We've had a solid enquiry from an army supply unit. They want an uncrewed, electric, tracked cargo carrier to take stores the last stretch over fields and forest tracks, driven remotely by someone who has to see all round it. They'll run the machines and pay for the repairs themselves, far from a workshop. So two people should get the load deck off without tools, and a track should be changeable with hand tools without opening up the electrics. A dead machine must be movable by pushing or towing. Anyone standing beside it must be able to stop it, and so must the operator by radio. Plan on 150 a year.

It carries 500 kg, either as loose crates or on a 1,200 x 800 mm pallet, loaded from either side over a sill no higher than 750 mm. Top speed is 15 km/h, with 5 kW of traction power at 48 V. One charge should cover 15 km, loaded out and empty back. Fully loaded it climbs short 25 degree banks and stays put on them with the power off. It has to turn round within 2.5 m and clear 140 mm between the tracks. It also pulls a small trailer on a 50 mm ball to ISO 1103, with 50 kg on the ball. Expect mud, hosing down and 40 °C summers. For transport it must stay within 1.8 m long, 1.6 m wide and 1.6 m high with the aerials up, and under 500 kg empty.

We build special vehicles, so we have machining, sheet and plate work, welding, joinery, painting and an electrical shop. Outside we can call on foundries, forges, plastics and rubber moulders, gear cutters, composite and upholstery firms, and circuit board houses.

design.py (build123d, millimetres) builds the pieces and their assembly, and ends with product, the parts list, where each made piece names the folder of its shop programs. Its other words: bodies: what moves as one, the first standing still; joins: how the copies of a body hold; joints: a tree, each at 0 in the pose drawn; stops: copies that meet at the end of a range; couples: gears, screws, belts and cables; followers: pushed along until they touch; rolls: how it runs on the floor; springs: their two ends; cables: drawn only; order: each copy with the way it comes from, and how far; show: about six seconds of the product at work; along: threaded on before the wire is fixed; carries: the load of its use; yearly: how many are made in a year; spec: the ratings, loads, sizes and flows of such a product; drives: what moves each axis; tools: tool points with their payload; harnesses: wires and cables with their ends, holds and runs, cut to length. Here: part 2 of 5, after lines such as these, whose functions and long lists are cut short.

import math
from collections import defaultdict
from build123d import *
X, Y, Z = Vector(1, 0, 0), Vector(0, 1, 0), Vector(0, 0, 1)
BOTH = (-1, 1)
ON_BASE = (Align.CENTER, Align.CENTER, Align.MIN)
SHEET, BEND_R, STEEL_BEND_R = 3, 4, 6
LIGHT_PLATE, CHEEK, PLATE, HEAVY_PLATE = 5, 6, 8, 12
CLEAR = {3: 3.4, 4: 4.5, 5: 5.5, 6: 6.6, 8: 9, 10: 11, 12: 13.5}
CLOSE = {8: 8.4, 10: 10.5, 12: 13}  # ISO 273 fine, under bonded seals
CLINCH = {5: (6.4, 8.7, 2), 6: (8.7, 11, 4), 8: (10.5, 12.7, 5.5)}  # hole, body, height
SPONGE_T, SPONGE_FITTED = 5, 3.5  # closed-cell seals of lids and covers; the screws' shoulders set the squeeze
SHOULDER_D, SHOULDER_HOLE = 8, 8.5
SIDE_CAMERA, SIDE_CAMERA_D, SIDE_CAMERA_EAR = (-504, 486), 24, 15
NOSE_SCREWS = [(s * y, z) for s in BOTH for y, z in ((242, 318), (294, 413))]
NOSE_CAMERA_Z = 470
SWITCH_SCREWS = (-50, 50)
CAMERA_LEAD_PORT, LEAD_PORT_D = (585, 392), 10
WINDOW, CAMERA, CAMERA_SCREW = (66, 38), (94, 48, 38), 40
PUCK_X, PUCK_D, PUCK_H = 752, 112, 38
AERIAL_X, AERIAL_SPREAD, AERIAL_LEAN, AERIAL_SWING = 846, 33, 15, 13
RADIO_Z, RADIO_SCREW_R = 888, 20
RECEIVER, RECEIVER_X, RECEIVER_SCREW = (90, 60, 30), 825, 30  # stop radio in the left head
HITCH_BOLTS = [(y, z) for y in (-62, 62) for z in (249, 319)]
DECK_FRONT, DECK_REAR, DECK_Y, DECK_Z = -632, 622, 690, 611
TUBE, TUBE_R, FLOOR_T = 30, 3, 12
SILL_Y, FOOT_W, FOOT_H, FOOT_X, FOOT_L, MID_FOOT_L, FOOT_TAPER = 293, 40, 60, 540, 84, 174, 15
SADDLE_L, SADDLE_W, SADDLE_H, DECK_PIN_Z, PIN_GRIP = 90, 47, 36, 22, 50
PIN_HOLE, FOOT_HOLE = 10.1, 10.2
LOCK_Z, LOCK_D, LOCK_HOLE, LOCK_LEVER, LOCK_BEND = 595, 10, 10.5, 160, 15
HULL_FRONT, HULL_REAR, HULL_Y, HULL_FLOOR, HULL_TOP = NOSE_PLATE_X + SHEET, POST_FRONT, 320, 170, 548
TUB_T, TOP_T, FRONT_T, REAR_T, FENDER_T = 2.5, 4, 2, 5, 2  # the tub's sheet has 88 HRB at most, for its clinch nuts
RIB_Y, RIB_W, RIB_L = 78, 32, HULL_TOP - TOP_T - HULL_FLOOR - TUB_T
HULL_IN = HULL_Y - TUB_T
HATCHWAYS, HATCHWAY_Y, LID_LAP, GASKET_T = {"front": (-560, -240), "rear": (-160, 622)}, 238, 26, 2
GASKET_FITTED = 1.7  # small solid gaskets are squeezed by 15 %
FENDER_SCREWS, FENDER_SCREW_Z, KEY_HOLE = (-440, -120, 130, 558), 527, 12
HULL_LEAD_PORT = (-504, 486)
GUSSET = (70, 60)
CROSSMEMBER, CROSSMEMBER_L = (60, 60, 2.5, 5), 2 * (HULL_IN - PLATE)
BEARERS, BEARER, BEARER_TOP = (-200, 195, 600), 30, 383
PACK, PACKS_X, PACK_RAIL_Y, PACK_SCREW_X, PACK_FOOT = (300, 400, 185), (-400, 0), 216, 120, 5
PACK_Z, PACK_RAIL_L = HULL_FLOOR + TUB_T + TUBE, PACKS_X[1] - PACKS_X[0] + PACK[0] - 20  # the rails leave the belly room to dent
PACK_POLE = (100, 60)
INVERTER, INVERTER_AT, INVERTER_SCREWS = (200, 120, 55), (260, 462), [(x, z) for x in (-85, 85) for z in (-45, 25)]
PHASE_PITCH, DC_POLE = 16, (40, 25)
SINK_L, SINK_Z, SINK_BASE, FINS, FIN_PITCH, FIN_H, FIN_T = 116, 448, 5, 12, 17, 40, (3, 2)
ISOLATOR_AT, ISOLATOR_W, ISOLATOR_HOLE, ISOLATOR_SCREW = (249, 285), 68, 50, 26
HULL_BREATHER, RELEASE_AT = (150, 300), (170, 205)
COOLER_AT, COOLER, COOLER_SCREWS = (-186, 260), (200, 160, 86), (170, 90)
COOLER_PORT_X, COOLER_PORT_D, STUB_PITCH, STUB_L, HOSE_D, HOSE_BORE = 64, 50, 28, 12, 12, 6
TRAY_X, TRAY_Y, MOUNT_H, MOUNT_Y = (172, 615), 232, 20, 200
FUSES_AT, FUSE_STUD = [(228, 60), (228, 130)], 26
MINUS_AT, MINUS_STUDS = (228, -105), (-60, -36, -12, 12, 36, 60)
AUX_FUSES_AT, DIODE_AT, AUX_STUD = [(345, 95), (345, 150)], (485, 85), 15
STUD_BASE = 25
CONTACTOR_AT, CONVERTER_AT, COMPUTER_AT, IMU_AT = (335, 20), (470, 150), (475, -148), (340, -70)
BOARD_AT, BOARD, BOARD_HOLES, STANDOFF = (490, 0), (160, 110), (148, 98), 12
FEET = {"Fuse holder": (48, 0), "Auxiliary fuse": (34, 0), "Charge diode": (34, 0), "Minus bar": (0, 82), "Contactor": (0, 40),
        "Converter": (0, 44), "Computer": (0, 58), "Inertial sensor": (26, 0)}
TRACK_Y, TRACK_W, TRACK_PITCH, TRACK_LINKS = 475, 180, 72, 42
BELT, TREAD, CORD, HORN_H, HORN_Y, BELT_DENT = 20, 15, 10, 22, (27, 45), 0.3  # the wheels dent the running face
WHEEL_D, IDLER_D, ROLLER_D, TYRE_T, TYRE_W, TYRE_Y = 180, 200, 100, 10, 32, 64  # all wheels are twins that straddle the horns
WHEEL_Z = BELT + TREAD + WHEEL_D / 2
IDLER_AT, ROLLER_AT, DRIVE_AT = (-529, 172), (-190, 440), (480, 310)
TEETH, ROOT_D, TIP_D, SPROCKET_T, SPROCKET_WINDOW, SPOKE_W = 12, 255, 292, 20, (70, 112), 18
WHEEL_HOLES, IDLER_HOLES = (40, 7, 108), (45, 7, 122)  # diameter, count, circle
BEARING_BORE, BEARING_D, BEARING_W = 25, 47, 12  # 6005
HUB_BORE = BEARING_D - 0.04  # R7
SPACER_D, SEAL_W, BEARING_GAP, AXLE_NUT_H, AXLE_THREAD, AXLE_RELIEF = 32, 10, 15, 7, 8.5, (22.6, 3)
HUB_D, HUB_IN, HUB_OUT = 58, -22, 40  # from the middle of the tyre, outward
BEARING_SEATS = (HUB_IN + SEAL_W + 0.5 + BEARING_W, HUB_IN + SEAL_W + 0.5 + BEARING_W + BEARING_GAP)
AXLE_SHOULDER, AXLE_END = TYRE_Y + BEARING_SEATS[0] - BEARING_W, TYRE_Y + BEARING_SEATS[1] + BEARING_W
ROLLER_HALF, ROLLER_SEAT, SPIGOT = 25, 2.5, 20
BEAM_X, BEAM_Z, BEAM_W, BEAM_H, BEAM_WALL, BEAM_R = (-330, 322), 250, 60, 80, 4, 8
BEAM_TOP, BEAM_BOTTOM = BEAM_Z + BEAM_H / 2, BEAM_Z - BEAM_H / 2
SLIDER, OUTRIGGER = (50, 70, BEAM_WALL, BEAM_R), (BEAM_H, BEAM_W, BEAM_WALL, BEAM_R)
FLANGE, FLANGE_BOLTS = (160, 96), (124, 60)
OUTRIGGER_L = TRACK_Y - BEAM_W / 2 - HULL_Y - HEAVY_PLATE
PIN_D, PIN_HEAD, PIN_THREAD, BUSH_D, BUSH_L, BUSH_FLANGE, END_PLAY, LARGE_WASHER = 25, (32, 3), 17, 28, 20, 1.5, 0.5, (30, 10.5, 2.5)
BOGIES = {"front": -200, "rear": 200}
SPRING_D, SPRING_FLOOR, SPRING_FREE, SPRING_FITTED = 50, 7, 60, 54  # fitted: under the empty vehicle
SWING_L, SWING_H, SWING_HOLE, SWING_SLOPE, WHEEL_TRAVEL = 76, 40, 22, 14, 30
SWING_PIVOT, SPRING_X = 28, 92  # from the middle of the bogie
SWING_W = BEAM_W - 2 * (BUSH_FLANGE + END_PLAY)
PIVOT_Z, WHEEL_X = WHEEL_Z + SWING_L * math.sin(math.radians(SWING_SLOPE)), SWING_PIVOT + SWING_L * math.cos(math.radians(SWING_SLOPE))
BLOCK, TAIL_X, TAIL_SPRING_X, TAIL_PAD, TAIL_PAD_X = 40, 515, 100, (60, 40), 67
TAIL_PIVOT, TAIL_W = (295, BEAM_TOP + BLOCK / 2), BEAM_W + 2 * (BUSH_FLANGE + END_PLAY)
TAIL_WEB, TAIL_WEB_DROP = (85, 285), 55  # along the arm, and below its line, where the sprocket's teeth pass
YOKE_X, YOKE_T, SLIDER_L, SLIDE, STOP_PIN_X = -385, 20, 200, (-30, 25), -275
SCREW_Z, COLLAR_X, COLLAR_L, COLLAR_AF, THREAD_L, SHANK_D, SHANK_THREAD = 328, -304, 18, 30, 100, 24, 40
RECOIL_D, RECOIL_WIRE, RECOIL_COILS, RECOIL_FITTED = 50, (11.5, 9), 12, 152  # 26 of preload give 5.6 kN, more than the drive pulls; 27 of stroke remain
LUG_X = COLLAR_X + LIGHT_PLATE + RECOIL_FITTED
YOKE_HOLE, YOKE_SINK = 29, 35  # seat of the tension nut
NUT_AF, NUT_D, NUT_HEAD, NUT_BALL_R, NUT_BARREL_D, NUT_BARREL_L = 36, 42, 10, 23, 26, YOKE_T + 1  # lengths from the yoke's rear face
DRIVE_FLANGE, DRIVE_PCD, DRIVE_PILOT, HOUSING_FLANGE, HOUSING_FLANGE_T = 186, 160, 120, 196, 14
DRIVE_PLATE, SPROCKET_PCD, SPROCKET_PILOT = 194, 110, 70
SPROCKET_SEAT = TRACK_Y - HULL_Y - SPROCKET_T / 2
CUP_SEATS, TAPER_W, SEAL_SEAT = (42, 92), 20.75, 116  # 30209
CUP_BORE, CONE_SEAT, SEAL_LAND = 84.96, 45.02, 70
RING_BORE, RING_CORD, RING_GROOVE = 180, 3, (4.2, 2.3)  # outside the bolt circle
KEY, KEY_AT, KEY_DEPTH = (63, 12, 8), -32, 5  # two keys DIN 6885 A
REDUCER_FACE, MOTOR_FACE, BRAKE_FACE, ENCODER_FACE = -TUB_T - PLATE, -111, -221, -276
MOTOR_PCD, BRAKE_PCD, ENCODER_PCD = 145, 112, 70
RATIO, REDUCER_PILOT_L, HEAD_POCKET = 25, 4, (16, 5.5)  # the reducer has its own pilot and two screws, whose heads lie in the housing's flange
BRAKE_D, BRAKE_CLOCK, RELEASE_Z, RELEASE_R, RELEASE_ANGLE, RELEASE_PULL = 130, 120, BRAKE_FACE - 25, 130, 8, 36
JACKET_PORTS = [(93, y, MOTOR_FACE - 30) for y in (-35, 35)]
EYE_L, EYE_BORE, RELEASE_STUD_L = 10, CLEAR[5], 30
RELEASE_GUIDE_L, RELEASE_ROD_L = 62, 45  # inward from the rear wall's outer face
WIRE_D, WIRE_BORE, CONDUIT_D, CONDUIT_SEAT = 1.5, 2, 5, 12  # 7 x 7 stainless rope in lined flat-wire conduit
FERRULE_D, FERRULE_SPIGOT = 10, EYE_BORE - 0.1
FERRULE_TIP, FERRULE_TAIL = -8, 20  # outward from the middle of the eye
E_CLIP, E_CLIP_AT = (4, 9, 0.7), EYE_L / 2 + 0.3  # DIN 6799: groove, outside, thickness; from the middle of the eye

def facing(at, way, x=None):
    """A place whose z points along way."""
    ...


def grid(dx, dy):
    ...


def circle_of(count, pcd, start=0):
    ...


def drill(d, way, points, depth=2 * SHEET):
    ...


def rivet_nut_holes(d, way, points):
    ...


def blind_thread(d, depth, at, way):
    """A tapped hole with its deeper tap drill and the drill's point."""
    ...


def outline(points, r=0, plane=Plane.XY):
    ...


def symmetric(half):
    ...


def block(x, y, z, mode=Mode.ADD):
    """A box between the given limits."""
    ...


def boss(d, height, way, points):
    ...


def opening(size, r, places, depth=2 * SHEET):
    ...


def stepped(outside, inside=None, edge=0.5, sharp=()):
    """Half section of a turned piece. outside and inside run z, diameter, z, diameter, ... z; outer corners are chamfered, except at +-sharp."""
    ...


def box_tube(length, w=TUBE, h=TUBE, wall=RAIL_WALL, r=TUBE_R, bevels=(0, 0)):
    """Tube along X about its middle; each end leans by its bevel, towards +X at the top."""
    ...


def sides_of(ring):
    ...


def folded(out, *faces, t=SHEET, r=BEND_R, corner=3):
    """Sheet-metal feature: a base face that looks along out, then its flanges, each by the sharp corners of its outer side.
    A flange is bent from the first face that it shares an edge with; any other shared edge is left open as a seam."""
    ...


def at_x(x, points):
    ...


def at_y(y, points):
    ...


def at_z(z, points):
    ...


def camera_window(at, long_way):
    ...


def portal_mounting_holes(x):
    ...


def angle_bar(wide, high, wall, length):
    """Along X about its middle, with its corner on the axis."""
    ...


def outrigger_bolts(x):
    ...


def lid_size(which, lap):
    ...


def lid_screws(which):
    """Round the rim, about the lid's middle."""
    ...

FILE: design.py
def make_hull_tub():
    section = symmetric([(HULL_Y, HULL_TOP - TOP_T), (HULL_Y, HULL_FLOOR)])
    right, floor, left = [at_x(HULL_FRONT + FRONT_T, [a, b]) + at_x(HULL_REAR - REAR_T, [b, a]) for a, b in zip(section, section[1:])]
    holes = {DRIVE_PILOT + 1: [DRIVE_AT], LEAD_PORT_D: [HULL_LEAD_PORT],
             CLEAR[10]: [(DRIVE_AT[0] + x, DRIVE_AT[1] + z) for x, z in circle_of(6, DRIVE_PCD)],
             CLEAR[12]: [p for x in BOGIES.values() for p in outrigger_bolts(x)],
             CLEAR[8]: [(DRIVE_AT[0] + x, DRIVE_AT[1] + z) for x, z in circle_of(2, DRIVE_PCD, 90)],
             CLINCH[6][0]: [(x, FENDER_SCREW_Z) for x in FENDER_SCREWS],
             CLEAR[6]: [(INVERTER_AT[0] + x, INVERTER_AT[1] + z) for x, z in INVERTER_SCREWS]}
    with BuildPart() as tub:
        folded(-Z, floor, left, right, t=TUB_T, r=STEEL_BEND_R, corner=0)
        for d, points in holes.items():
            drill(d, Y, at_y(0, points), HULL_Y + 1)
    return tub.part


def end_wall(t):
    with BuildSketch(Plane.YZ) as wall:
        Polygon(*symmetric([(HULL_Y, HULL_FLOOR), (HULL_Y, HULL_TOP - TOP_T)]), align=None)
        fillet(wall.vertices().group_by(Axis.Y)[0], STEEL_BEND_R + SHEET)
    extrude(wall.sketch, t)


def make_front_wall():
    with BuildPart() as wall:
        end_wall(FRONT_T)
        drill(CLOSE[8], X, at_x(0, NOSE_SCREWS))
        camera_window((0, 0, NOSE_CAMERA_Z), Y)
    return wall.part


def isolator_screws():
    return [(ISOLATOR_AT[0] + k * ISOLATOR_SCREW, ISOLATOR_AT[1] + k * ISOLATOR_SCREW) for k in BOTH]


def cooler_screws():
    return [(COOLER_AT[0] + y, COOLER_AT[1] + z) for y, z in grid(*COOLER_SCREWS)]


def make_rear_wall():
    with BuildPart() as wall:
        end_wall(REAR_T)
        portal_mounting_holes(0)
        drill(CLOSE[10], X, at_x(0, HITCH_BOLTS))
        drill(16.5, X, at_x(0, [HULL_BREATHER, RELEASE_AT]))
        drill(COOLER_PORT_D, X, [(0, COOLER_AT[0] + COOLER_PORT_X, COOLER_AT[1])])
        drill(CLEAR[6], X, at_x(0, cooler_screws()))
        drill(ISOLATOR_HOLE, X, at_x(0, [ISOLATOR_AT]))
        drill(CLEAR[5], X, at_x(0, isolator_screws()))
    return wall.part


def make_hull_rib():
    """Takes the moment of a drive or of the hitch from the wall to the floor and the top."""
    with BuildPart() as rib:
        extrude(outline([(0, 8), (8, 0), (70, 0), (70, 8), (RIB_W, 36), (RIB_W, 240), (16, RIB_L), (0, RIB_L)], plane=Plane.XZ), TOP_T / 2, both=True)
    return rib.part


def make_isolator_gasket():
    with BuildPart() as gasket:
        with BuildSketch():
            RectangleRounded(ISOLATOR_W, ISOLATOR_W, 5)
            Circle(ISOLATOR_HOLE / 2, mode=Mode.SUBTRACT)
        extrude(amount=GASKET_T)
        drill(CLEAR[5], Z, [(-k * ISOLATOR_SCREW, k * ISOLATOR_SCREW, 0) for k in BOTH])
    return gasket.part


def make_hull_top():
    with BuildPart() as top:
        block((HULL_FRONT, HULL_REAR), (-HULL_Y, HULL_Y), (-TOP_T, 0))
        for which, span in HATCHWAYS.items():
            opening(lid_size(which, 0), 12, [Pos(sum(span) / 2, 0)])
            drill(5, Z, [(sum(span) / 2 + x, y, 0) for x, y in lid_screws(which)])
    return top.part


def make_hull_gusset():
    reach, drop = GUSSET
    with BuildPart() as gusset:
        extrude(outline([(0, -8), (8, 0), (reach, 0), (reach, -10), (10, -drop), (0, -drop)], plane=Plane.XZ), TOP_T / 2, both=True)
    return gusset.part


def lid(which, t, open_middle=False):
    with BuildPart() as piece:
        with BuildSketch():
            RectangleRounded(*lid_size(which, LID_LAP), 12)
            if open_middle:
                RectangleRounded(*lid_size(which, 0), 12, mode=Mode.SUBTRACT)
            with Locations(*lid_screws(which)):
                Circle(SHOULDER_HOLE / 2, mode=Mode.SUBTRACT)
        extrude(amount=t)
    return piece.part


def make_front_lid():
    return lid("front", SHEET)


def make_rear_lid():
    return lid("rear", SHEET)


def make_front_gasket():
    return lid("front", SPONGE_T, open_middle=True)


def make_camera_gasket():
    with BuildPart() as gasket:
        with BuildSketch():
            RectangleRounded(*CAMERA[:2], 5)
            SlotOverall(*WINDOW, mode=Mode.SUBTRACT)
        extrude(amount=GASKET_T)
        drill(CLEAR[4], Z, [(s * CAMERA_SCREW, 0, 0) for s in BOTH])
    return gasket.part


def make_rear_gasket():
    return lid("rear", SPONGE_T, open_middle=True)


def make_deck_saddle():
    """With the deck off, slings on the pins of the four corner saddles lift the vehicle."""
    section = symmetric([(SADDLE_W / 2, SADDLE_H), (SADDLE_W / 2, 0)])
    right, base, left = [at_x(-SADDLE_L / 2, [a, b]) + at_x(SADDLE_L / 2, [b, a]) for a, b in zip(section, section[1:])]
    with BuildPart() as saddle:
        folded(-Z, base, left, right, r=SHEET, corner=12)
        drill(PIN_HOLE, Y, [(0, 0, DECK_PIN_Z)], SADDLE_W)
    return saddle.part


def make_lock_saddle():
    """The spring bolt shoots through its upright, which stands on the -Y side."""
    section = [(FOOT_W / 2, 0), (-SADDLE_W / 2, 0), (-SADDLE_W / 2, DECK_Z - HULL_TOP - 2)]
    with BuildPart() as saddle:
        folded(-Z, *[at_x(-SADDLE_L / 2, [a, b]) + at_x(SADDLE_L / 2, [b, a]) for a, b in zip(section, section[1:])], r=SHEET, corner=12)
        drill(CLEAR[10], Y, [(0, -SADDLE_W / 2, LOCK_Z - HULL_TOP)])
    return saddle.part


def bolting_plate(t, hole):
    with BuildPart() as plate:
        with BuildSketch():
            RectangleRounded(*FLANGE, 14)
            RectangleRounded(50, 30, 10, mode=Mode.SUBTRACT)
            with GridLocations(*FLANGE_BOLTS, 2, 2):
                Circle(hole / 2, mode=Mode.SUBTRACT)
        extrude(amount=t)
    return plate.part


def make_backing_plate():
    return bolting_plate(PLATE, CLOSE[12])


def make_crossmember():
    with BuildPart() as tube:
        box_tube(CROSSMEMBER_L, *CROSSMEMBER)
        drill(6, Z, [(0, 0, -CROSSMEMBER[1] / 2)])  # vent
    return tube.part


def make_drive_plate():
    with BuildPart() as plate:
        with BuildSketch():
            RectangleRounded(DRIVE_PLATE, DRIVE_FLANGE, 16)
            Circle(DRIVE_PILOT / 2 + 0.25, mode=Mode.SUBTRACT)
            with PolarLocations(DRIVE_PCD / 2, 6):
                Circle(CLEAR[10] / 2, mode=Mode.SUBTRACT)
            with PolarLocations(DRIVE_PCD / 2, 2, 90):
                Circle(CLOSE[8] / 2, mode=Mode.SUBTRACT)
        extrude(amount=PLATE)
    return plate.part


def make_battery_rail():
    middle = sum(PACKS_X) / 2
    with BuildPart() as rail:
        box_tube(PACK_RAIL_L)
        rivet_nut_holes(6, Z, [(x - middle + k * PACK_SCREW_X, 0, TUBE / 2) for x in PACKS_X for k in BOTH])
    return rail.part


def make_bearer():
    """Steel angle across the hull, flat leg on top."""
    with BuildPart() as angle:
        angle_bar(BEARER, BEARER, SHEET, 2 * HULL_IN)
        drill(CLEAR[6], Z, [(s * MOUNT_Y, BEARER / 2 + 2, 0) for s in BOTH])
    return angle.part


def make_heat_spreader():
    with BuildPart() as plate:
        with BuildSketch():
            RectangleRounded(INVERTER[0] + 20, INVERTER[1] + 20, 8)
            with Locations(*INVERTER_SCREWS):
                Circle(CLEAR[6] / 2, mode=Mode.SUBTRACT)
        extrude(amount=SHEET)
    return plate.part


def sink_section():
    (root, tip), half = FIN_T, []
    for k in range(FINS // 2):
        x = (k + 0.5) * FIN_PITCH
        half += [(x - root / 2, SINK_BASE), (x - tip / 2, SINK_BASE + FIN_H), (x + tip / 2, SINK_BASE + FIN_H), (x + root / 2, SINK_BASE)]
    return outline(symmetric(half + [(INVERTER[0] / 2, SINK_BASE), (INVERTER[0] / 2, 0)]), 0.8)


def make_heat_sink():
    """Outside the hull's wall, behind an inverter, with its fins upright; bedded on heat-conducting sealant."""
    section = sink_section()
    with BuildPart() as sink:
        extrude(section, SINK_L / 2, both=True)
        drill(CLEAR[6], Y, [(x, 0, INVERTER_AT[1] + z - SINK_Z) for x, z in INVERTER_SCREWS])
    return sink.part


TRAY_UNITS = [*[("Fuse holder", at) for at in FUSES_AT], *[("Auxiliary fuse", at) for at in AUX_FUSES_AT], ("Minus bar", MINUS_AT), ("Contactor", CONTACTOR_AT),
              ("Charge diode", DIODE_AT), ("Converter", CONVERTER_AT), ("Computer", COMPUTER_AT), ("Inertial sensor", IMU_AT)]


def unit_screws():
    return [(x + k * FEET[unit][0], y + k * FEET[unit][1]) for unit, (x, y) in TRAY_UNITS for k in BOTH]


def board_screws():
    return [(BOARD_AT[0] + x, BOARD_AT[1] + y) for x, y in grid(*BOARD_HOLES) + [(0, s * BOARD_HOLES[1] / 2) for s in BOTH]]


def tray_mounts():
    return [(x, s * MOUNT_Y) for x in BEARERS[1:] for s in BOTH]


def make_electronics_tray():
    section = symmetric([(TRAY_Y, -18), (TRAY_Y, 0)])
    right, top, left = [at_x(TRAY_X[0], [a, b]) + at_x(TRAY_X[1], [b, a]) for a, b in zip(section, section[1:])]
    with BuildPart() as tray:
        folded(Z, top, left, right)
        drill(CLEAR[6], Z, at_z(0, tray_mounts()))
        drill(CLINCH[5][0], Z, at_z(0, unit_screws()))
        drill(4.2, Z, at_z(0, board_screws()))
    return tray.part


def make_plus_bar():
    pitch = FUSES_AT[1][1] - FUSES_AT[0][1]
    with BuildPart() as bar:
        with BuildSketch():
            RectangleRounded(24, pitch + 28, 4)
            with GridLocations(0, pitch, 1, 2):
                Circle(CLEAR[8] / 2, mode=Mode.SUBTRACT)
        extrude(amount=SHEET)
    return bar.part


def make_controller_board():
    with BuildPart() as board:
        with BuildSketch():
            Rectangle(*BOARD)
            with Locations(*[(x - BOARD_AT[0], y - BOARD_AT[1]) for x, y in board_screws()]):
                Circle(1.6, mode=Mode.SUBTRACT)
        extrude(amount=1.6)
    return board.part


# ---------------------------------------------------------------- track frames and wheels

def make_track_beam():
    with BuildPart() as beam:
        box_tube(BEAM_X[1] - BEAM_X[0], BEAM_W, BEAM_H, BEAM_WALL, BEAM_R)
        drill(PIN_HOLE, Y, [(STOP_PIN_X - sum(BEAM_X) / 2, 0, 0)], BEAM_W)
    return beam.part


def make_outrigger():
    with BuildPart() as tube:
        box_tube(OUTRIGGER_L, *OUTRIGGER)
    return tube.part


def make_outrigger_flange():
    return bolting_plate(HEAVY_PLATE, 12)


def make_pivot_block():
    with BuildPart() as pivot:
        Box(BLOCK, BLOCK, BEAM_W)
        Hole(BUSH_D / 2)
        chamfer(pivot.edges().filter_by(GeomType.CIRCLE), 0.5)
    return pivot.part


HANGER_FOOT = PIVOT_Z - 23


def make_hanger_plate():
    """Sits astride the outrigger and carries two swing arms; its wings end their upward travel. The origin is on the floor."""
    cheek, saddle, wing = BEAM_H / 2 + 1, BEAM_Z - BEAM_W / 2 - 1, WHEEL_Z + WHEEL_TRAVEL + SPACER_D / 2
    half = [(cheek, saddle), (cheek, BEAM_Z - 14), (cheek + 30, BEAM_Z - 14), (116, wing + 16), (116, wing), (78, wing), (46, HANGER_FOOT)]
    with BuildPart() as plate:
        extrude(outline(symmetric(half), 5, Plane.XZ), LIGHT_PLATE / 2, both=True)
        drill(PIN_D, Y, [(s * SWING_PIVOT, 0, PIVOT_Z) for s in BOTH])
    return plate.part


def make_hanger_web():
    with BuildPart() as web:
        extrude(outline(symmetric([(BEAM_W / 2, HANGER_FOOT), (BEAM_W / 2, BEAM_BOTTOM)]), plane=Plane.YZ), LIGHT_PLATE / 2, both=True)
    return web.part


def make_swing_arm():
    with BuildPart() as arm:
        Box(SWING_L + SWING_H, SWING_W, SWING_H)
        for d, s in zip((BUSH_D, BEARING_BORE), BOTH):
            drill(d, Y, [(s * SWING_L / 2, 0, 0)], SWING_W)
        chamfer(arm.edges().filter_by(GeomType.CIRCLE), 0.5)
        drill(SWING_HOLE, Y, [(0, 0, 0)], SWING_W)
    return arm.part


def make_spring_seat():
    return sleeve(SPRING_D, 8, PLATE, 0)


TAIL_AXLE = Vector(TAIL_X, WHEEL_Z) - Vector(TAIL_PIVOT)
TAIL_PAD_TOP = BEAM_TOP + PLATE + SPRING_FITTED + LIGHT_PLATE
TAIL_TOE = Vector(TAIL_PAD_X, TAIL_PAD_TOP - TAIL_PAD[1]) - Vector(TAIL_PIVOT)


def on_tail(along, below):
    """A point of the tail arm as (x, z) from its pivot."""
    way = TAIL_AXLE.normalized()
    return way * along + way.cross(Z) * below


TAIL_HEEL = on_tail(TAIL_WEB[0], TAIL_WEB_DROP)
TAIL_BUMP = math.degrees(math.asin(TAIL_TOE.Y / TAIL_TOE.length) + math.asin(BLOCK / 2 / TAIL_TOE.length))  # the pad's toe meets the beam
TAIL_DROOP = math.degrees(math.asin(TAIL_HEEL.X / TAIL_HEEL.length) - math.asin((BEAM_X[1] - TAIL_PIVOT[0]) / TAIL_HEEL.length))  # the web meets its end


def make_tail_plate():
    """Side of the tail arm, from its pivot: a lever forward to the spring, and a leg down past the sprocket to the axle."""
    reach = TAIL_AXLE.length
    corners = [TAIL_TOE, Vector(-22, -24), TAIL_HEEL, on_tail(reach + 6, TAIL_WEB_DROP), on_tail(reach + 28, -10), on_tail(reach + 10, -26),
               Vector(12, 32), TAIL_TOE + Vector(TAIL_PAD), TAIL_TOE + Y * TAIL_PAD[1]]
    with BuildPart() as plate:
        extrude(outline([(p.X, p.Y) for p in corners], 5, Plane.XZ), CHEEK / 2, both=True)
        drill(PIN_D, Y, [(0, 0, 0)])
        drill(SPACER_D + 0.3, Y, [(TAIL_AXLE.X, 0, TAIL_AXLE.Y)])
    return plate.part


def make_tail_web():
    with BuildPart() as web:
        block((0, TAIL_WEB[1] - TAIL_WEB[0]), (-TAIL_W / 2, TAIL_W / 2), (0, LIGHT_PLATE))
    return web.part


def make_tail_pad():
    with BuildPart() as pad:
        angle_bar(*TAIL_PAD, LIGHT_PLATE, TAIL_W)
    return pad.part

def make_axle_tube(stock=0):
    """stock: what the lathe leaves in the bore, which is reamed after welding."""
    return sleeve(SPACER_D, BEARING_BORE - stock, 2 * AXLE_SHOULDER)


def make_roller_bracket():
    foot = BEAM_Z - ROLLER_AT[1]
    with BuildPart() as bracket:
        with BuildSketch(Plane.XZ):
            add(outline([(-24, 12), (-24, -24), (55, foot), (115, foot), (24, -10), (24, 12)], 5))
            with Locations((0, 30)):  # open slot for the axle's spigot
                SlotCenterToCenter(60, SPIGOT + 0.3, rotation=90, mode=Mode.SUBTRACT)
        extrude(amount=CHEEK / 2, both=True)
    return bracket.part


def make_spring_lug():
    """Stands between the roller's brackets, which brace it."""
    with BuildPart() as lug:
        extrude(outline(symmetric([(BEAM_W / 2, BEAM_TOP - SCREW_Z), (BEAM_W / 2, RECOIL_D / 2)]), 3, Plane.YZ), HEAVY_PLATE)
        drill(SHANK_D + 0.5, X, [(0, 0, 0)], HEAVY_PLATE)
    return lug.part


SLOT_X, SLOT_L, SLOT_W = STOP_PIN_X + sum(SLIDE) / 2 - (YOKE_X + YOKE_T + SLIDER_L / 2), SLIDE[1] - SLIDE[0] + 10, 12


def make_slider():
    with BuildPart() as slider:
        box_tube(SLIDER_L, *SLIDER)
        opening((SLOT_L, SLOT_W), SLOT_W / 2, [facing((SLOT_X, 0, 0), Y)], BEAM_W)
    return slider.part


def make_yoke():
    rise = SCREW_Z - BEAM_Z
    with BuildPart() as yoke:
        extrude(outline(symmetric([(BEAM_W / 2, -BEAM_H / 2), (BEAM_W / 2, rise - 10), (14, rise + 24)]), 3, Plane.YZ), YOKE_T)
        with Locations(facing((YOKE_T, 0, rise), X)):
            CounterSinkHole(YOKE_HOLE / 2, YOKE_SINK / 2, YOKE_T, 90)
        drill(30, X, [(0, 0, 0)], YOKE_T)  # drain
    return yoke.part


def make_fork_plate():
    x, z = YOKE_X + YOKE_T - 6 - IDLER_AT[0], BEAM_Z - IDLER_AT[1]
    with BuildPart() as plate:
        extrude(outline([(-16, -32), (x, z - 42), (x, z + 40), (x - 28, z + 40), (-32, 16)], 8, Plane.XZ), CHEEK / 2, both=True)
        drill(SPACER_D + 0.3, Y, [(0, 0, 0)])
    return plate.part


SHANK_L = LUG_X + HEAVY_PLATE - COLLAR_X + 0.1
AXLE_SEAT = BEARING_BORE - 0.02  # the inner rings stand still: they slide on and are clamped
PIN_SEAT = PIN_D - 0.03
END_THREAD = 23  # depth of the M12 threads in the ends of the roller's axle


def make_tension_screw():
    """A nut, tight on the shank's shoulder behind the lug, holds the recoil spring's preload off the track."""
    with BuildPart() as screw:
        revolve(stepped((-SHANK_L - SHANK_THREAD, 20, -SHANK_L - 6, 16, -SHANK_L, SHANK_D, 0, 35, COLLAR_L, 16, COLLAR_L + 6, 20, COLLAR_L + THREAD_L),
                        edge=1, sharp=(SHANK_L,)), Axis.Z)
        hexagon(COLLAR_AF, -2 * SHANK_L, 4 * SHANK_L, Mode.INTERSECT)
    return screw.part


def make_tension_nut():
    """Its ball face rocks in the yoke's countersink, so that the slider's play doesn't bend the screw. The jam nut locks on its barrel, clear of the yoke."""
    with BuildPart() as nut:
        revolve(stepped((-NUT_HEAD, NUT_D, NUT_HEAD), edge=1.5), Axis.Z)
        with Locations((0, 0, YOKE_SINK / 2 - NUT_BALL_R * math.sqrt(2))):
            Sphere(NUT_BALL_R, mode=Mode.INTERSECT)
        hexagon(NUT_AF, -NUT_HEAD, 2 * NUT_HEAD, Mode.INTERSECT)
        revolve(stepped((0, NUT_BARREL_D, NUT_BARREL_L), edge=0.3), Axis.Z)
        drill(20, Z, [(0, 0, NUT_BARREL_L)], NUT_HEAD + NUT_BARREL_L)
    return nut.part


def make_spring_washer():
    return sleeve(RECOIL_D, SHANK_D + 0.5, LIGHT_PLATE, 0)


def make_wheel_axle(stock=0):
    """stock: what the lathe leaves for the grinder."""
    (neck, width), end = AXLE_RELIEF, AXLE_END + AXLE_THREAD
    with BuildPart() as pin:
        revolve(stepped((-end, BEARING_BORE, -AXLE_END, neck, width - AXLE_END, AXLE_SEAT + stock, AXLE_END - width, neck, AXLE_END, BEARING_BORE, end),
                        edge=0.4), Axis.Z)
    return pin.part


def make_roller_axle():
    shoulder, end = BEAM_W / 2 - 0.2, BEAM_W / 2 + CHEEK - 0.7
    with BuildPart() as pin:
        revolve(stepped((-end, SPIGOT - 0.05, -shoulder, AXLE_SEAT, -ROLLER_SEAT, 30, ROLLER_SEAT, AXLE_SEAT, shoulder, SPIGOT - 0.05, end)), Axis.Z)
        for s in BOTH:
            blind_thread(12, END_THREAD, (0, 0, s * end), Z * s)
    return pin.part


def pivot_pin(grip, stock):
    """Its screw nips both plates, so that it stands still; stock is what the lathe leaves for the grinder."""
    with BuildPart() as pin:
        revolve(stepped((-PIN_HEAD[1], PIN_HEAD[0], 0, PIN_SEAT + stock, grip - 0.3)), Axis.Z)
        blind_thread(10, PIN_THREAD, (0, 0, grip - 0.3), Z)
    return pin.part


def make_swing_pin(stock=0):
    return pivot_pin(BEAM_W + 2 * LIGHT_PLATE, stock)


def make_tail_pin(stock=0):
    return pivot_pin(TAIL_W + 2 * CHEEK, stock)


def sleeve(outer, bore, length, edge=0.5):
    with BuildPart() as ring:
        revolve(stepped((0, outer, length), (0, bore, length), edge), Axis.Z)
    return ring.part


def spacer(length):
    return sleeve(SPACER_D, BEARING_BORE + 0.05, length, 0.3)


def make_axle_spacer():
    return spacer(AXLE_SHOULDER - SWING_W / 2)


def make_roller_spacer():
    return spacer(BEAM_W / 2 - ROLLER_SEAT - BEARING_W)


def make_bearing_spacer():
    return spacer(BEARING_GAP)


def bearing_bores(start, seats, end):
    """Seats that stay tight in warm aluminium, as the outer ring turns under the load;
    0.1 deeper than the ring, so that clamping the inner rings can't preload the balls."""
    return start, HUB_BORE, seats[0] + 0.1, 42, seats[1] - 0.1, HUB_BORE, end


def wheel_body(d, holes):
    half, (hole, count, pcd) = TYRE_W / 2, holes
    with BuildPart() as wheel:
        revolve(stepped((HUB_IN, HUB_D, -half, d - 2 * TYRE_T, half, HUB_D, HUB_OUT), bearing_bores(HUB_IN, BEARING_SEATS, HUB_OUT)), Axis.Z)
        with PolarLocations(pcd / 2, count):
            Hole(hole / 2)
    return wheel.part


def make_road_wheel():
    return wheel_body(WHEEL_D, WHEEL_HOLES)


def make_idler_wheel():
    return wheel_body(IDLER_D, IDLER_HOLES)


def tyre(d):
    with BuildPart() as band:
        Cylinder(d / 2, TYRE_W - 1)
        chamfer(band.edges().filter_by(GeomType.CIRCLE), 2)
        Hole(d / 2 - TYRE_T)
    return band.part


def make_wheel_tyre():
    return tyre(WHEEL_D)


def make_idler_tyre():
    return tyre(IDLER_D)


def make_return_roller():
    with BuildPart() as roller:
        revolve(stepped((-ROLLER_HALF, ROLLER_D, ROLLER_HALF), bearing_bores(-ROLLER_HALF, (-ROLLER_SEAT, ROLLER_SEAT), ROLLER_HALF), 1), Axis.Z)
    return roller.part


# ---------------------------------------------------------------- final drives

def make_output_housing():
    inner, outer = REDUCER_FACE + REDUCER_PILOT_L + 0.5, SEAL_SEAT + 11
    with BuildPart() as housing:
        revolve(stepped((inner, DRIVE_PILOT, 0, HOUSING_FLANGE, HOUSING_FLANGE_T, 108, outer),
                        (inner, 90, 0, CUP_BORE, CUP_SEATS[0], 76, CUP_SEATS[1], CUP_BORE, SEAL_SEAT, 90, outer), 1), Axis.Z)
        with BuildSketch():
            Circle(RING_BORE / 2 + RING_GROOVE[0])
            Circle(RING_BORE / 2, mode=Mode.SUBTRACT)
        extrude(amount=RING_GROOVE[1], mode=Mode.SUBTRACT)
        with PolarLocations(DRIVE_PCD / 2, 6):
            Hole(CLOSE[10] / 2)
        drill(HEAD_POCKET[0], -Z, at_z(0, circle_of(2, DRIVE_PCD, 90)), HEAD_POCKET[1])
    return housing.part


SHAFT_THREAD, SHAFT_END_D = (2, 19), 40  # M45 x 1.5 for the KM9 nut


def make_output_shaft(stock=0):
    """stock: what the lathe leaves on the diameters that are ground."""
    with BuildPart() as shaft:
        revolve(stepped((-66, SHAFT_END_D - 0.02, SHAFT_THREAD[0], 45, SHAFT_THREAD[1], 42, SHAFT_THREAD[1] + 4,
                         CONE_SEAT + stock, CUP_SEATS[1] + TAPER_W, SEAL_LAND + stock,
                         SPROCKET_SEAT - 16, 136, SPROCKET_SEAT, SPROCKET_PILOT - 0.05, SPROCKET_SEAT + 12), edge=1), Axis.Z)
        opening(KEY[:2], KEY[1] / 2, [facing((s * SHAFT_END_D / 2, 0, KEY_AT), X * s, Z) for s in BOTH], KEY_DEPTH)
        with PolarLocations(SPROCKET_PCD / 2, 6):
            Hole(6)
    return shaft.part


def make_sprocket(stock=0):
    """stock: what the laser leaves in the bore."""
    with BuildSketch() as windows:
        Circle(SPROCKET_WINDOW[1])
        Circle(SPROCKET_WINDOW[0], mode=Mode.SUBTRACT)
        with PolarLocations(0, 3):
            Rectangle(ROOT_D, SPOKE_W, mode=Mode.SUBTRACT)
        fillet(windows.vertices(), 10)
    with BuildPart() as sprocket:
        with BuildSketch() as face:
            Circle(ROOT_D / 2)
            with PolarLocations(0, TEETH):
                Polygon((ROOT_D / 2 - 4, -19), (TIP_D / 2, -12.5), (TIP_D / 2, 12.5), (ROOT_D / 2 - 4, 19), align=None)
            fillet([v for v in face.vertices() if abs(v.Y) > 1], 4)
            Circle(SPROCKET_PILOT / 2 - stock, mode=Mode.SUBTRACT)
            with PolarLocations(SPROCKET_PCD / 2, 6):
                Circle(CLEAR[12] / 2, mode=Mode.SUBTRACT)
            add(windows.sketch, mode=Mode.SUBTRACT)
        extrude(amount=SPROCKET_T)
    return sprocket.part


# ---------------------------------------------------------------- bought: running gear and drives

def track_spans():
    """For each wheel that the track wraps, anticlockwise from the sprocket: centre, radius, and the angles at which the track meets and leaves it."""
    wheels = [(Vector(DRIVE_AT), ROOT_D / 2), (Vector(ROLLER_AT), ROLLER_D / 2), (Vector(IDLER_AT), IDLER_D / 2),
              *[(Vector(x, WHEEL_Z), WHEEL_D / 2) for x in (BOGIES["front"] - WHEEL_X, TAIL_X)]]
    leaves = [math.degrees(math.atan2((b - a).Y, (b - a).X) - math.acos((ra - rb) / (b - a).length)) for (a, ra), (b, rb) in sides_of(wheels)]
    return [(c, r, leaves[k - 1], leaves[k - 1] + (leaves[k] - leaves[k - 1]) % 360) for k, (c, r) in enumerate(wheels)]


def track_line(depth):
    """Arcs and straights of the loop, depth outside the running face."""
    arcs = [[c + X.rotate(Axis.Z, a) * (r + depth) for a in (a0, (a0 + a1) / 2, a1)] for c, r, a0, a1 in track_spans()]
    return [edge for arc, after in sides_of(arcs) for edge in (Edge.make_three_point_arc(*arc), Edge.make_line(arc[2], after[0]))]


def track_links(phase):
    """A place on the cord line for each link, with y pointing into the loop; phase 0 is a sprocket tooth."""
    edges, places = track_line(CORD), []
    total, first = sum(e.length for e in edges), math.radians(-track_spans()[0][2] % 360) * (ROOT_D / 2 + CORD)
    for k in range(TRACK_LINKS):
        along = (first + (k + phase) * total / TRACK_LINKS) % total
        for edge in edges:
            if 0 <= along < edge.length:
                way = edge % (along / edge.length)
                places.append(Location(edge @ (along / edge.length), math.degrees(math.atan2(way.Y, way.X))))
            along -= edge.length
    return places


def make_track():
    back = BELT - CORD
    with BuildPart() as track:
        with BuildSketch(Plane.XZ):
            add(Face(Wire(track_line(BELT))))
            add(Face(Wire(track_line(-BELT_DENT))), mode=Mode.SUBTRACT)
        extrude(amount=TRACK_W / 2, both=True)
        for s in BOTH:
            with BuildSketch(Plane.XZ.offset(s * 16)):  # staggered tread bars
                with Locations(*track_links(0.25 + s * 0.25)):
                    Polygon(*symmetric([(13, -back - TREAD), (20, 4 - back)]), align=None)
            extrude(amount=s * (TRACK_W / 2 - 16))
            with BuildSketch(Plane.XZ.offset(s * HORN_Y[0])):  # guide horns of the steel cores
                with Locations(*track_links(0.5)):
                    Polygon(*symmetric([(14, CORD - 3), (6, CORD + HORN_H)]), align=None)
            extrude(amount=s * (HORN_Y[1] - HORN_Y[0]))
        with BuildSketch(Plane.XZ):  # windows for the teeth
            with Locations(*track_links(0)):
                Rectangle(42, 2 * BELT)
        extrude(amount=SPROCKET_T / 2 + 3, both=True, mode=Mode.SUBTRACT)
        block((IDLER_AT[0], HULL_REAR), (-TRACK_W, TRACK_W), (-TREAD, 0), Mode.SUBTRACT)  # the ground flattens the bars that roll onto it
    return track.part


def round_part(outside, inside=None, edge=0):
    with BuildPart() as piece:
        revolve(stepped(outside, inside, edge), Axis.Z)
    return piece.part


def spun(points):
    with BuildPart() as piece:
        revolve(outline(points, plane=Plane.XZ), Axis.Z)
    return piece.part


def make_bearing_inner_ring():
    return round_part((0, 32, 4, 29, 8, 32, BEARING_W), (0, BEARING_BORE, BEARING_W))


def make_bearing_outer_ring():
    """With its seals, and its row of balls as a ridge"""
    return round_part((0, BEARING_D, BEARING_W), (0, 32.6, 4.05, 29.1, 7.95, 32.6, BEARING_W))


def make_taper_cup():
    return spun([(34.6, 0), (41.5, 0), (42.5, 1), (42.5, 16), (38.8, 16)])


def make_taper_cone():
    return spun([(22.5, 1.75), (35, 1.75), (38.74, 16), (37, 18.5), (31, 18.5), (31, TAPER_W), (23.5, TAPER_W), (22.5, TAPER_W - 1)])


def slotted_nut(d, face, outside, height):
    with BuildPart() as piece:
        revolve(stepped((0, face, 2, outside, height), (0, d, height)), Axis.Z)
        with PolarLocations(outside / 2, 4):
            Box(5, 6, 2 * height, mode=Mode.SUBTRACT)
    return piece.part


def cassette_seal(bore, outside):
    """Case, lips and the sleeve that they run on as one piece"""
    r, R = bore / 2, outside / 2
    return spun([(r, 0), (R, 0), (R, SEAL_W), (R - 2, SEAL_W), (R - 2, SEAL_W - 1), (R - 3, SEAL_W - 1), (R - 3, SEAL_W), (r, SEAL_W)])


def make_hub_cap():
    return round_part((-SEAL_W, BEARING_D, 0), (-SEAL_W, BEARING_D - 4, -1.5, 0, 0), 0.5)


def o_ring(bore):
    with BuildPart() as ring:
        Torus((bore + RING_CORD) / 2, RING_CORD / 2)
    return ring.part


def make_shaft_key():
    with BuildPart() as key:
        with BuildSketch():
            SlotOverall(*KEY[:2])
        extrude(amount=KEY[2])
    return key.part


def make_pivot_bush():
    return round_part((-BUSH_L, BUSH_D, 0, 35, BUSH_FLANGE), (-BUSH_L, PIN_D + 0.05, BUSH_FLANGE))


def make_wheel_spring():
    r, h = SPRING_D / 2, SPRING_FITTED
    return spun([(4.2, 0), (r, 0), (r, 14), (r - 4, 18), (r, 22), (r, 31), (r - 4, 35), (r - 1, 39), (r - 1, 44), (r - 9, h),
                 (9, h), (9, SPRING_FLOOR), (4.2, SPRING_FLOOR)])


def make_recoil_spring():
    """Rectangular wire; the closed and ground end coils are drawn as rings"""
    (width, height), r = RECOIL_WIRE, (RECOIL_D - RECOIL_WIRE[0]) / 2 - 0.5
    rise = RECOIL_FITTED - height - 2
    with BuildPart() as spring:
        with BuildLine():
            Helix(rise / (RECOIL_COILS - 1), rise, r, center=(0, 0, height / 2 + 1))
        with BuildSketch(Plane.XZ), Locations((r, height / 2 + 1)):
            Rectangle(width, height)
        sweep(is_frenet=True)
        with BuildSketch(Plane.XY, Plane.XY.offset(RECOIL_FITTED - height / 2)):
            Circle(RECOIL_D / 2)
            Circle(RECOIL_D / 4, mode=Mode.SUBTRACT)
        extrude(amount=height / 2)
    return spring.part


def make_reducer_case():
    with BuildPart() as case:
        revolve(stepped((MOTOR_FACE, 170, MOTOR_FACE + 16, 146, REDUCER_FACE - 16, DRIVE_FLANGE, REDUCER_FACE, DRIVE_PILOT,
                         REDUCER_FACE + REDUCER_PILOT_L, 89.95, -1), (MOTOR_FACE, 110, MOTOR_FACE + 4, 36.1, -100, 124, -30, 56.1, -1)), Axis.Z)
        drill(8, Z, at_z(REDUCER_FACE, circle_of(2, DRIVE_PCD, 90)), 16)
        drill(10, Z, at_z(REDUCER_FACE, circle_of(6, DRIVE_PCD)), 16)
        drill(8, Z, at_z(MOTOR_FACE, circle_of(4, MOTOR_PCD, 45)), 16)
    return case.part


def make_reducer_carrier():
    with BuildPart() as carrier:
        revolve(stepped((-72, 116, -30.1, 56, 0), (-72, 0, -68, SHAFT_END_D, 0), 1), Axis.Z)
        block([s * (SHAFT_END_D / 2 + 3.3) for s in BOTH], (-KEY[1] / 2, KEY[1] / 2), (-68, 0), Mode.SUBTRACT)
    return carrier.part


def make_reducer_input():
    with BuildPart() as stage:
        revolve(stepped((-106, 36, -99.9, 100, -72.1), (-106, 22, -76, 0, -72.1)), Axis.Z)
        block((0, 13.8), (-3, 3), (-106, -76), Mode.SUBTRACT)
    return stage.part


MOTOR_LEADS = (-120, 0, MOTOR_FACE - 30)


def make_motor_stator():
    with BuildPart() as stator:
        revolve(stepped((BRAKE_FACE, 170, MOTOR_FACE, 109.95, MOTOR_FACE + 3.5), (BRAKE_FACE, 20.1, -207, 102, -125, 22.1, MOTOR_FACE + 3.5)), Axis.Z)
        with Locations((0, 0, BRAKE_FACE)), PolarLocations(MOTOR_PCD / 2 + 6, 4, 45):  # flutes for the flange screws
            Box(30, 18, MOTOR_FACE - BRAKE_FACE - 12, align=ON_BASE, mode=Mode.SUBTRACT)
        block((MOTOR_LEADS[0] - 28, -78), (-22, 22), (MOTOR_LEADS[2] - 55, MOTOR_LEADS[2]))  # terminal box
        block((70, 101), (-43, 43), (MOTOR_FACE - 22, MOTOR_FACE - 4))  # inlet and outlet of the cooling jacket
        boss(15, 8, Z, JACKET_PORTS)
        drill(CLEAR[8], Z, at_z(MOTOR_FACE, circle_of(4, MOTOR_PCD, 45)), 13)
        drill(6, Z, at_z(BRAKE_FACE, circle_of(3, BRAKE_PCD, 60)), 13)
    return stator.part


def make_motor_rotor():
    with BuildPart() as rotor:
        revolve(stepped((ENCODER_FACE - 16, 10, BRAKE_FACE - 27, 20, -206.9, 100, -125.1, 22, -78)), Axis.Z)
        block((0, 13.5), (-3, 3), (-104, -80))
        block((0, 12.5), (-3, 3), (BRAKE_FACE - 24, BRAKE_FACE - 2))
    return rotor.part


def make_brake_body():
    with BuildPart() as body:
        revolve(stepped((ENCODER_FACE, BRAKE_D, BRAKE_FACE), (ENCODER_FACE, 43, BRAKE_FACE - 10.3, 98, BRAKE_FACE), 1), Axis.Z)
        with PolarLocations(BRAKE_PCD / 2, 3, 60):
            Hole(3.2, -ENCODER_FACE)
        drill(4, Z, at_z(ENCODER_FACE, circle_of(6, ENCODER_PCD, 90)), 9)
        for s in BOTH:  # trunnions of the hand release
            boss(6, 8, Y * s, [(0, s * (BRAKE_D / 2 - 1), RELEASE_Z)])
    return body.part


def make_brake_lever():
    with BuildPart() as lever:
        with BuildSketch(Plane.XY.offset(RELEASE_Z)):
            Circle(BRAKE_D / 2 + 5)
            Circle(BRAKE_D / 2 + 2, mode=Mode.SUBTRACT)
            with Locations((-8, 0)):
                Rectangle(BRAKE_D, 2 * BRAKE_D, align=(Align.MAX, Align.CENTER), mode=Mode.SUBTRACT)
        extrude(amount=6, both=True)
        boss(8, RELEASE_R - BRAKE_D / 2, X, [(BRAKE_D / 2 + 3, 0, RELEASE_Z)])
        boss(14, EYE_L, Z, [(RELEASE_R, 0, RELEASE_Z - EYE_L / 2)])
        drill(EYE_BORE, Z, [(RELEASE_R, 0, RELEASE_Z)])
        drill(6.1, Y, [(0, 0, RELEASE_Z)], BRAKE_D)
    return lever.part


def make_release_guide():
    """The conduit is crimped into its inner end and bears on the floor of that seat."""
    return round_part((-RELEASE_GUIDE_L, 12, -SOCKET_DEPTH, 16, 0, 26, 12),
                      (-RELEASE_GUIDE_L, CONDUIT_D, CONDUIT_SEAT - RELEASE_GUIDE_L, WIRE_BORE, -RELEASE_ROD_L - 1, 8.1, 12), 0.5)


def make_release_handle():
    with BuildPart() as handle:
        revolve(stepped((-RELEASE_ROD_L, 8, 12, 16, 36)), Axis.Z)
        with Locations((0, 0, 36)):
            Cylinder(9, 70, rotation=(0, 90, 0))
    return handle.part


def make_release_ferrule():
    """The conduit's end: its shoulder pushes on the right lever's eye, and the wire slides through its spigot."""
    groove, _, t = E_CLIP
    flank = E_CLIP_AT + t + 0.05
    with BuildPart() as ferrule:
        revolve(stepped((FERRULE_TIP, FERRULE_SPIGOT, -flank, groove, -E_CLIP_AT, FERRULE_SPIGOT, EYE_L / 2, FERRULE_D, FERRULE_TAIL),
                        (FERRULE_TIP, WIRE_BORE, FERRULE_TAIL - CONDUIT_SEAT, CONDUIT_D, FERRULE_TAIL), sharp=(flank, E_CLIP_AT)), Axis.Z)
    return ferrule.part


def make_release_clip():
    groove, outside, t = E_CLIP
    with BuildPart() as clip:
        Cylinder(outside / 2, t, align=ON_BASE)
        Hole(groove / 2)
        block((0, outside), (-1.7, 1.7), (0, t), Mode.SUBTRACT)
    return clip.part


def make_release_stud():
    """The wire's swaged end, with the thread rolled over it."""
    end = RELEASE_STUD_L / 2
    return round_part((-end, 5, end), (-end, WIRE_D, end), 0.5)


COOLER_STUBS, COOLER_RING = [(COOLER_PORT_X, s * STUB_PITCH / 2, -STUB_L) for s in BOTH], 56


def make_cooler():
    """Pump and tank stand over the ports; the fan blows through the core beside them, and the air leaves above and below."""
    length, width, height = COOLER
    with BuildPart() as cooler:
        case(*COOLER, 8)
        block((-72, 30), (-width, width), (4, 30), Mode.SUBTRACT)
        with BuildSketch(Plane.XY.offset(height)), Locations((-26, 0)):  # fan guard
            for r in range(66, 20, -8):
                Circle(r)
                Circle(r - 6, mode=Mode.SUBTRACT)
            for turn in (45, -45):
                Rectangle(width, 4, rotation=turn, mode=Mode.SUBTRACT)
        extrude(amount=-8, mode=Mode.SUBTRACT)
        with BuildSketch(), Locations((COOLER_PORT_X, 0)):
            Circle(COOLER_RING / 2 + RING_GROOVE[0])
            Circle(COOLER_RING / 2, mode=Mode.SUBTRACT)
        extrude(amount=RING_GROOVE[1], mode=Mode.SUBTRACT)
        boss(15, STUB_L, Z, COOLER_STUBS)
        drill(6, Z, at_z(0, grid(*COOLER_SCREWS)), 13)
    return cooler.part


def make_brake_disc():
    with BuildPart() as disc:
        revolve(stepped((BRAKE_FACE - 25, 42, BRAKE_FACE - 10.15, 96, BRAKE_FACE - 0.15), (BRAKE_FACE - 25, 20, BRAKE_FACE - 0.15)), Axis.Z)
        block((0, 12.8), (-3, 3), (BRAKE_FACE - 25, BRAKE_FACE), Mode.SUBTRACT)
    return disc.part


def make_encoder_case():
    with BuildPart() as case:
        revolve(stepped((ENCODER_FACE - 22, 56, ENCODER_FACE - 4, 82, ENCODER_FACE), (ENCODER_FACE - 22, 0, ENCODER_FACE - 18, 33, ENCODER_FACE)), Axis.Z)
        drill(CLEAR[4], Z, at_z(ENCODER_FACE, circle_of(2, ENCODER_PCD, 90)))
    return case.part


def make_encoder_ring():
    return round_part((ENCODER_FACE - 15, 32, ENCODER_FACE - 3), (ENCODER_FACE - 15, 10, ENCODER_FACE - 3))


# ---------------------------------------------------------------- bought: electrics

CONVERTER, COMPUTER, IMU, SWITCH, RADIO = (110, 70, 36), (120, 90, 56), (36, 36, 22), (140, 68, 44), (64, 96, 80)
SOCKET_H, PHASE_DEPTH, TIE_H = 6, 16, 7
SOCKETS = {  # plug, foot and direction of each unit's sockets
    "Battery pack": [("M12 4", (PACK_POLE[0], -170, PACK[2]), Z)],
    "Inverter": [("M8 4", (0, 45, INVERTER[2]), Z), ("M12 8", (0, -INVERTER[1] / 2, INVERTER[2] - 10), -Y)],
    "Computer": [("M8 4", (-COMPUTER[0] / 2, y, 25), -X) for y in (-32, -14, 4)] + [("M8 4", (COMPUTER[0] / 2, -22, 42), X),
            ("M12 4", (COMPUTER[0] / 2, 28, 20), X)],
    "Inertial sensor": [("M8 4", (0, 0, IMU[2]), Z)],
    "Network switch": [("M8 4", (s * SWITCH[0] / 2, y, z), X * s) for s in BOTH for z in (12, 34) for y in (-22, 0, 22)],
    "Radio": [("M8 4", (0, -28, RADIO[2]), Z)] + [("SMA", (x, 27, RADIO[2]), Z) for x in (22, -22)],
    "Camera": [("M8 4", (-CAMERA[0] / 2, 0, CAMERA[2] / 2), -X)],
    "Side camera": [("M8 4", (0, 0, 18), Z)],
    "Satellite antenna": [("M8 4", (0, 0, -16), -Z)],
    "Stop receiver": [("M12 8", (25, 12, RECEIVER[2]), Z), ("SMA", (25, -16, RECEIVER[2]), Z)],
}
CONTACTOR_H, ISOLATOR_DEPTH, LUG_T, LUG_MOUTH = 56, 40, 2, (32, 0, 6)
STUDS = {  # thread, height of the seat, length and places of each unit's terminal studs
    "Battery pack": (8, PACK[2] + STUD_BASE, 16, [(PACK_POLE[0], s * PACK_POLE[1]) for s in BOTH]),
    "Inverter": (8, INVERTER[2] + SOCKET_H, 14, [(s * DC_POLE[0], DC_POLE[1]) for s in BOTH]),
    "Fuse holder": (8, STUD_BASE, 16, [(s * FUSE_STUD, 0) for s in BOTH]),
    "Auxiliary fuse": (5, STUD_BASE, 12, [(s * AUX_STUD, 0) for s in BOTH]),
    "Charge diode": (5, STUD_BASE, 12, [(s * AUX_STUD, 0) for s in BOTH]),
    "Minus bar": (8, STUD_BASE, 18, [(0, y) for y in MINUS_STUDS]),
    "Contactor": (8, CONTACTOR_H + SOCKET_H, 18, [(s * 15, 0) for s in BOTH]),
    "Isolator": (8, ISOLATOR_DEPTH + 8, 16, [(s * 17, 0) for s in BOTH]),
}


def studs(unit):
    d, seat, length, points = STUDS[unit]
    boss(2 * d + 2, seat, Z, at_z(0, points))
    boss(d, seat + length, Z, at_z(0, points))


def sockets(unit):
    for plug, at, way in SOCKETS.get(unit, ()):
        boss({"M8": 8, "M12": 12, "SMA": 6.3}[plug.split()[0]], SOCKET_H, way, [at])


def case(length, width, height, r=5):
    with BuildSketch() as plan:
        RectangleRounded(length, width, r)
    extrude(plan.sketch, height)


def tray_feet(unit):
    x, y = FEET[unit]
    case(2 * x + 16, 2 * y + 16, 4)
    drill(CLEAR[5], Z, [(k * x, k * y, 0) for k in BOTH])


def make_battery_pack():
    with BuildPart() as pack:
        case(*PACK, 10)
        case(PACK[0] - 20, 2 * PACK_RAIL_Y + 24, PACK_FOOT)
        drill(CLEAR[6], Z, at_z(0, grid(2 * PACK_SCREW_X, 2 * PACK_RAIL_Y)))
        studs("Battery pack")
        sockets("Battery pack")
        for s in BOTH:  # hand grips
            opening((110, 30), 10, [Pos(-40, s * 160, PACK[2])], 25)
    return pack.part


def make_inverter():
    with BuildPart() as inverter:
        case(*INVERTER, 8)
        drill(6, Z, at_z(0, INVERTER_SCREWS), 13)
        studs("Inverter")
        boss(12, SOCKET_H, -Y, [(k * PHASE_PITCH, -INVERTER[1] / 2, PHASE_DEPTH) for k in (-1, 0, 1)])
        sockets("Inverter")
    return inverter.part


def stud_fuse(unit, reach, stud):
    with BuildPart() as holder:
        tray_feet(unit)
        case(2 * reach + 3 * stud, 4 * stud, STUD_BASE)
        block((-reach / 2, reach / 2), (-stud, stud), (STUD_BASE, STUD_BASE + stud))
        studs(unit)
    return holder.part


def make_fuse_holder():
    return stud_fuse("Fuse holder", FUSE_STUD, 8)


def make_auxiliary_fuse():
    return stud_fuse("Auxiliary fuse", AUX_STUD, 5)


def make_charge_diode():
    with BuildPart() as diode:
        tray_feet("Charge diode")
        case(52, 22, STUD_BASE, 3)
        studs("Charge diode")
    return diode.part


def make_main_lug():
    with BuildPart() as piece:
        with BuildSketch():
            Circle(8.5)
            Rectangle(18, 17, align=(Align.MIN, Align.CENTER))
            Circle(CLOSE[8] / 2, mode=Mode.SUBTRACT)
        extrude(amount=LUG_T)
        boss(11.5, 17, -X, [LUG_MOUTH])
    return piece.part


def make_minus_bar():
    with BuildPart() as bar:
        tray_feet("Minus bar")
        case(30, 146, STUD_BASE)
        studs("Minus bar")
    return bar.part


def make_contactor():
    with BuildPart() as contactor:
        tray_feet("Contactor")
        Cylinder(30, CONTACTOR_H, align=ON_BASE)
        studs("Contactor")
    return contactor.part


def finned_unit(unit, length, width, height):
    with BuildPart() as piece:
        tray_feet(unit)
        case(length, width, height)
        with Locations((0, 0, height)), GridLocations(0, 10, 1, width // 10 - 1):
            Box(length, 5, 12, mode=Mode.SUBTRACT)
        sockets(unit)
    return piece.part


def make_converter():
    return finned_unit("Converter", *CONVERTER)


def make_computer():
    return finned_unit("Computer", *COMPUTER)


def make_inertial_sensor():
    with BuildPart() as sensor:
        tray_feet("Inertial sensor")
        case(*IMU)
        sockets("Inertial sensor")
    return sensor.part


def make_network_switch():
    with BuildPart() as switch:
        case(*SWITCH, 3)
        sockets("Network switch")
        drill(5, Z, [(y, 0, 0) for y in SWITCH_SCREWS], 11)
    return switch.part


def make_radio():
    with BuildPart() as radio:
        case(*RADIO)
        sockets("Radio")
        drill(4, Z, at_z(0, circle_of(4, 2 * RADIO_SCREW_R)), 9)
    return radio.part


def make_stop_receiver():
    with BuildPart() as receiver:
        case(*RECEIVER)
        sockets("Stop receiver")
        drill(4, Z, [(k * RECEIVER_SCREW, 0, 0) for k in BOTH], 9)
    return receiver.part


def make_isolator():
    with BuildPart() as switch:
        case(ISOLATOR_W, ISOLATOR_W, ISOLATOR_DEPTH)
        studs("Isolator")
        boss(48, 14, -Z, [(0, 0, 0)])
        block((-6, 6), (-22, 22), (-32, -14))
        drill(5, Z, [(-k * ISOLATOR_SCREW, k * ISOLATOR_SCREW, 0) for k in BOTH], 13)
    return switch.part


def make_tray_mount():
    return round_part((-12, 6, 0, 25, MOUNT_H), (-12, 0, MOUNT_H - 9, 6, MOUNT_H))


def make_tie_mount():
    with BuildPart() as mount:
        case(19, 19, 2, 3)
        block((-7, 7), (-3, 3), (0, TIE_H))
        block((-3, 3), (-3, 3), (2, TIE_H - 2), Mode.SUBTRACT)
    return mount.part


def grommet(panel):
    return round_part((-2, 15, 0, LEAD_PORT_D, panel, 15, panel + 2), (-2, 4, panel + 2), 0.5)


GLAND_THREAD, GLAND_H = 15, 24

def make_cable_gland():
    # The rubber insert closes on each cable in a hole of its own; it is drawn as one bore
    with BuildPart() as gland:
        revolve(stepped((-GLAND_THREAD, 20, 10, 24, GLAND_H), edge=1), Axis.Z)
        hexagon(24, 0, 5)
        revolve(stepped((-GLAND_THREAD, 16, GLAND_H - 10, 11, GLAND_H), edge=0), Axis.Z, mode=Mode.SUBTRACT)
    return gland.part


# ---------------------------------------------------------------- bought: outside fittings

def make_camera():
    """Day and thermal lens behind one oval window."""
    snout = SHEET + FRONT_T + GASKET_FITTED
    with BuildPart() as camera:
        case(*CAMERA)
        sockets("Camera")
        with BuildSketch():
            SlotOverall(WINDOW[0] - 1, WINDOW[1] - 1)
        extrude(amount=-snout)
        drill(22, Z, [(s * 14, 0, -snout) for s in BOTH], 1.5)
        drill(4, Z, [(s * CAMERA_SCREW, 0, 0) for s in BOTH], 11)
    return camera.part


def make_side_camera():
    ear = SIDE_CAMERA_EAR * math.sqrt(2)
    with BuildPart() as camera:
        revolve(stepped((-12, SIDE_CAMERA_D, 0, 30, 18), edge=2), Axis.Z)
        with BuildSketch():
            SlotCenterToCenter(2 * ear, 11)
        extrude(amount=11)
        drill(4, Z, [(s * ear, 0, 0) for s in BOTH], 11)
        drill(12, Z, [(0, 0, -12)], 1)
        sockets("Side camera")
    return camera.part


def make_satellite_antenna():
    with BuildPart() as puck:
        revolve(outline([(0, -16), (8, -16), (8, 0), (PUCK_D / 2, 0), (PUCK_D / 2, 10), (PUCK_D / 2 - 3, 12),
                         (PUCK_D / 2 - 5, PUCK_H - 6), (18, PUCK_H), (0, PUCK_H)], plane=Plane.XZ), Axis.Z)
        fillet(puck.edges().filter_by(GeomType.CIRCLE).filter_by_position(Axis.Z, PUCK_H - 7, PUCK_H - 5), 14)
        sockets("Satellite antenna")
    return puck.part


def make_rod_antenna():
    rod = round_part((0, 11, 58, 19, 68, 24, 88, 18, 96, 24, 112, 29, 418), edge=2.5)
    with BuildPart() as antenna:
        revolve(stepped((-14, 12, 0, 20, 5, 13, 12)), Axis.Z)
        with Locations(Location((0, 0, 12), (-AERIAL_LEAN, 0, 0))):
            Cylinder(8, 15, rotation=(0, 90, 0))
            add(rod)
    return antenna.part


BUTTON_DEPTH = 44


def make_stop_switch():
    return round_part((-BUTTON_DEPTH, 21, -14, 22, 0, 29.5, 11), (-BUTTON_DEPTH, 0, -5, 16.1, 11))


def make_stop_button():
    with BuildPart() as button:
        revolve(stepped((0, 16, 20, 40, 39), edge=0), Axis.Z)
        fillet(button.edges().sort_by(Axis.Z)[-1], 9)
    return button.part


def make_key_switch():
    with BuildPart() as switch:
        revolve(stepped((-BUTTON_DEPTH, 21, -14, 22, 0, 29.5, 11, 20, 18)), Axis.Z)
        block((-1.5, 1.5), (-11, 11), (18, 40))
    return switch.part


def make_button_nut():
    return sleeve(29, 22, 6)


SOCKET_DEPTH = 16


def make_panel_socket():
    return round_part((-SOCKET_DEPTH, 16, 0, 26, 4, 20, 12, 24, 28), edge=1)


def make_breather():
    return round_part((-SOCKET_DEPTH, 16, 0, 26, 5, 40, 24), edge=2)
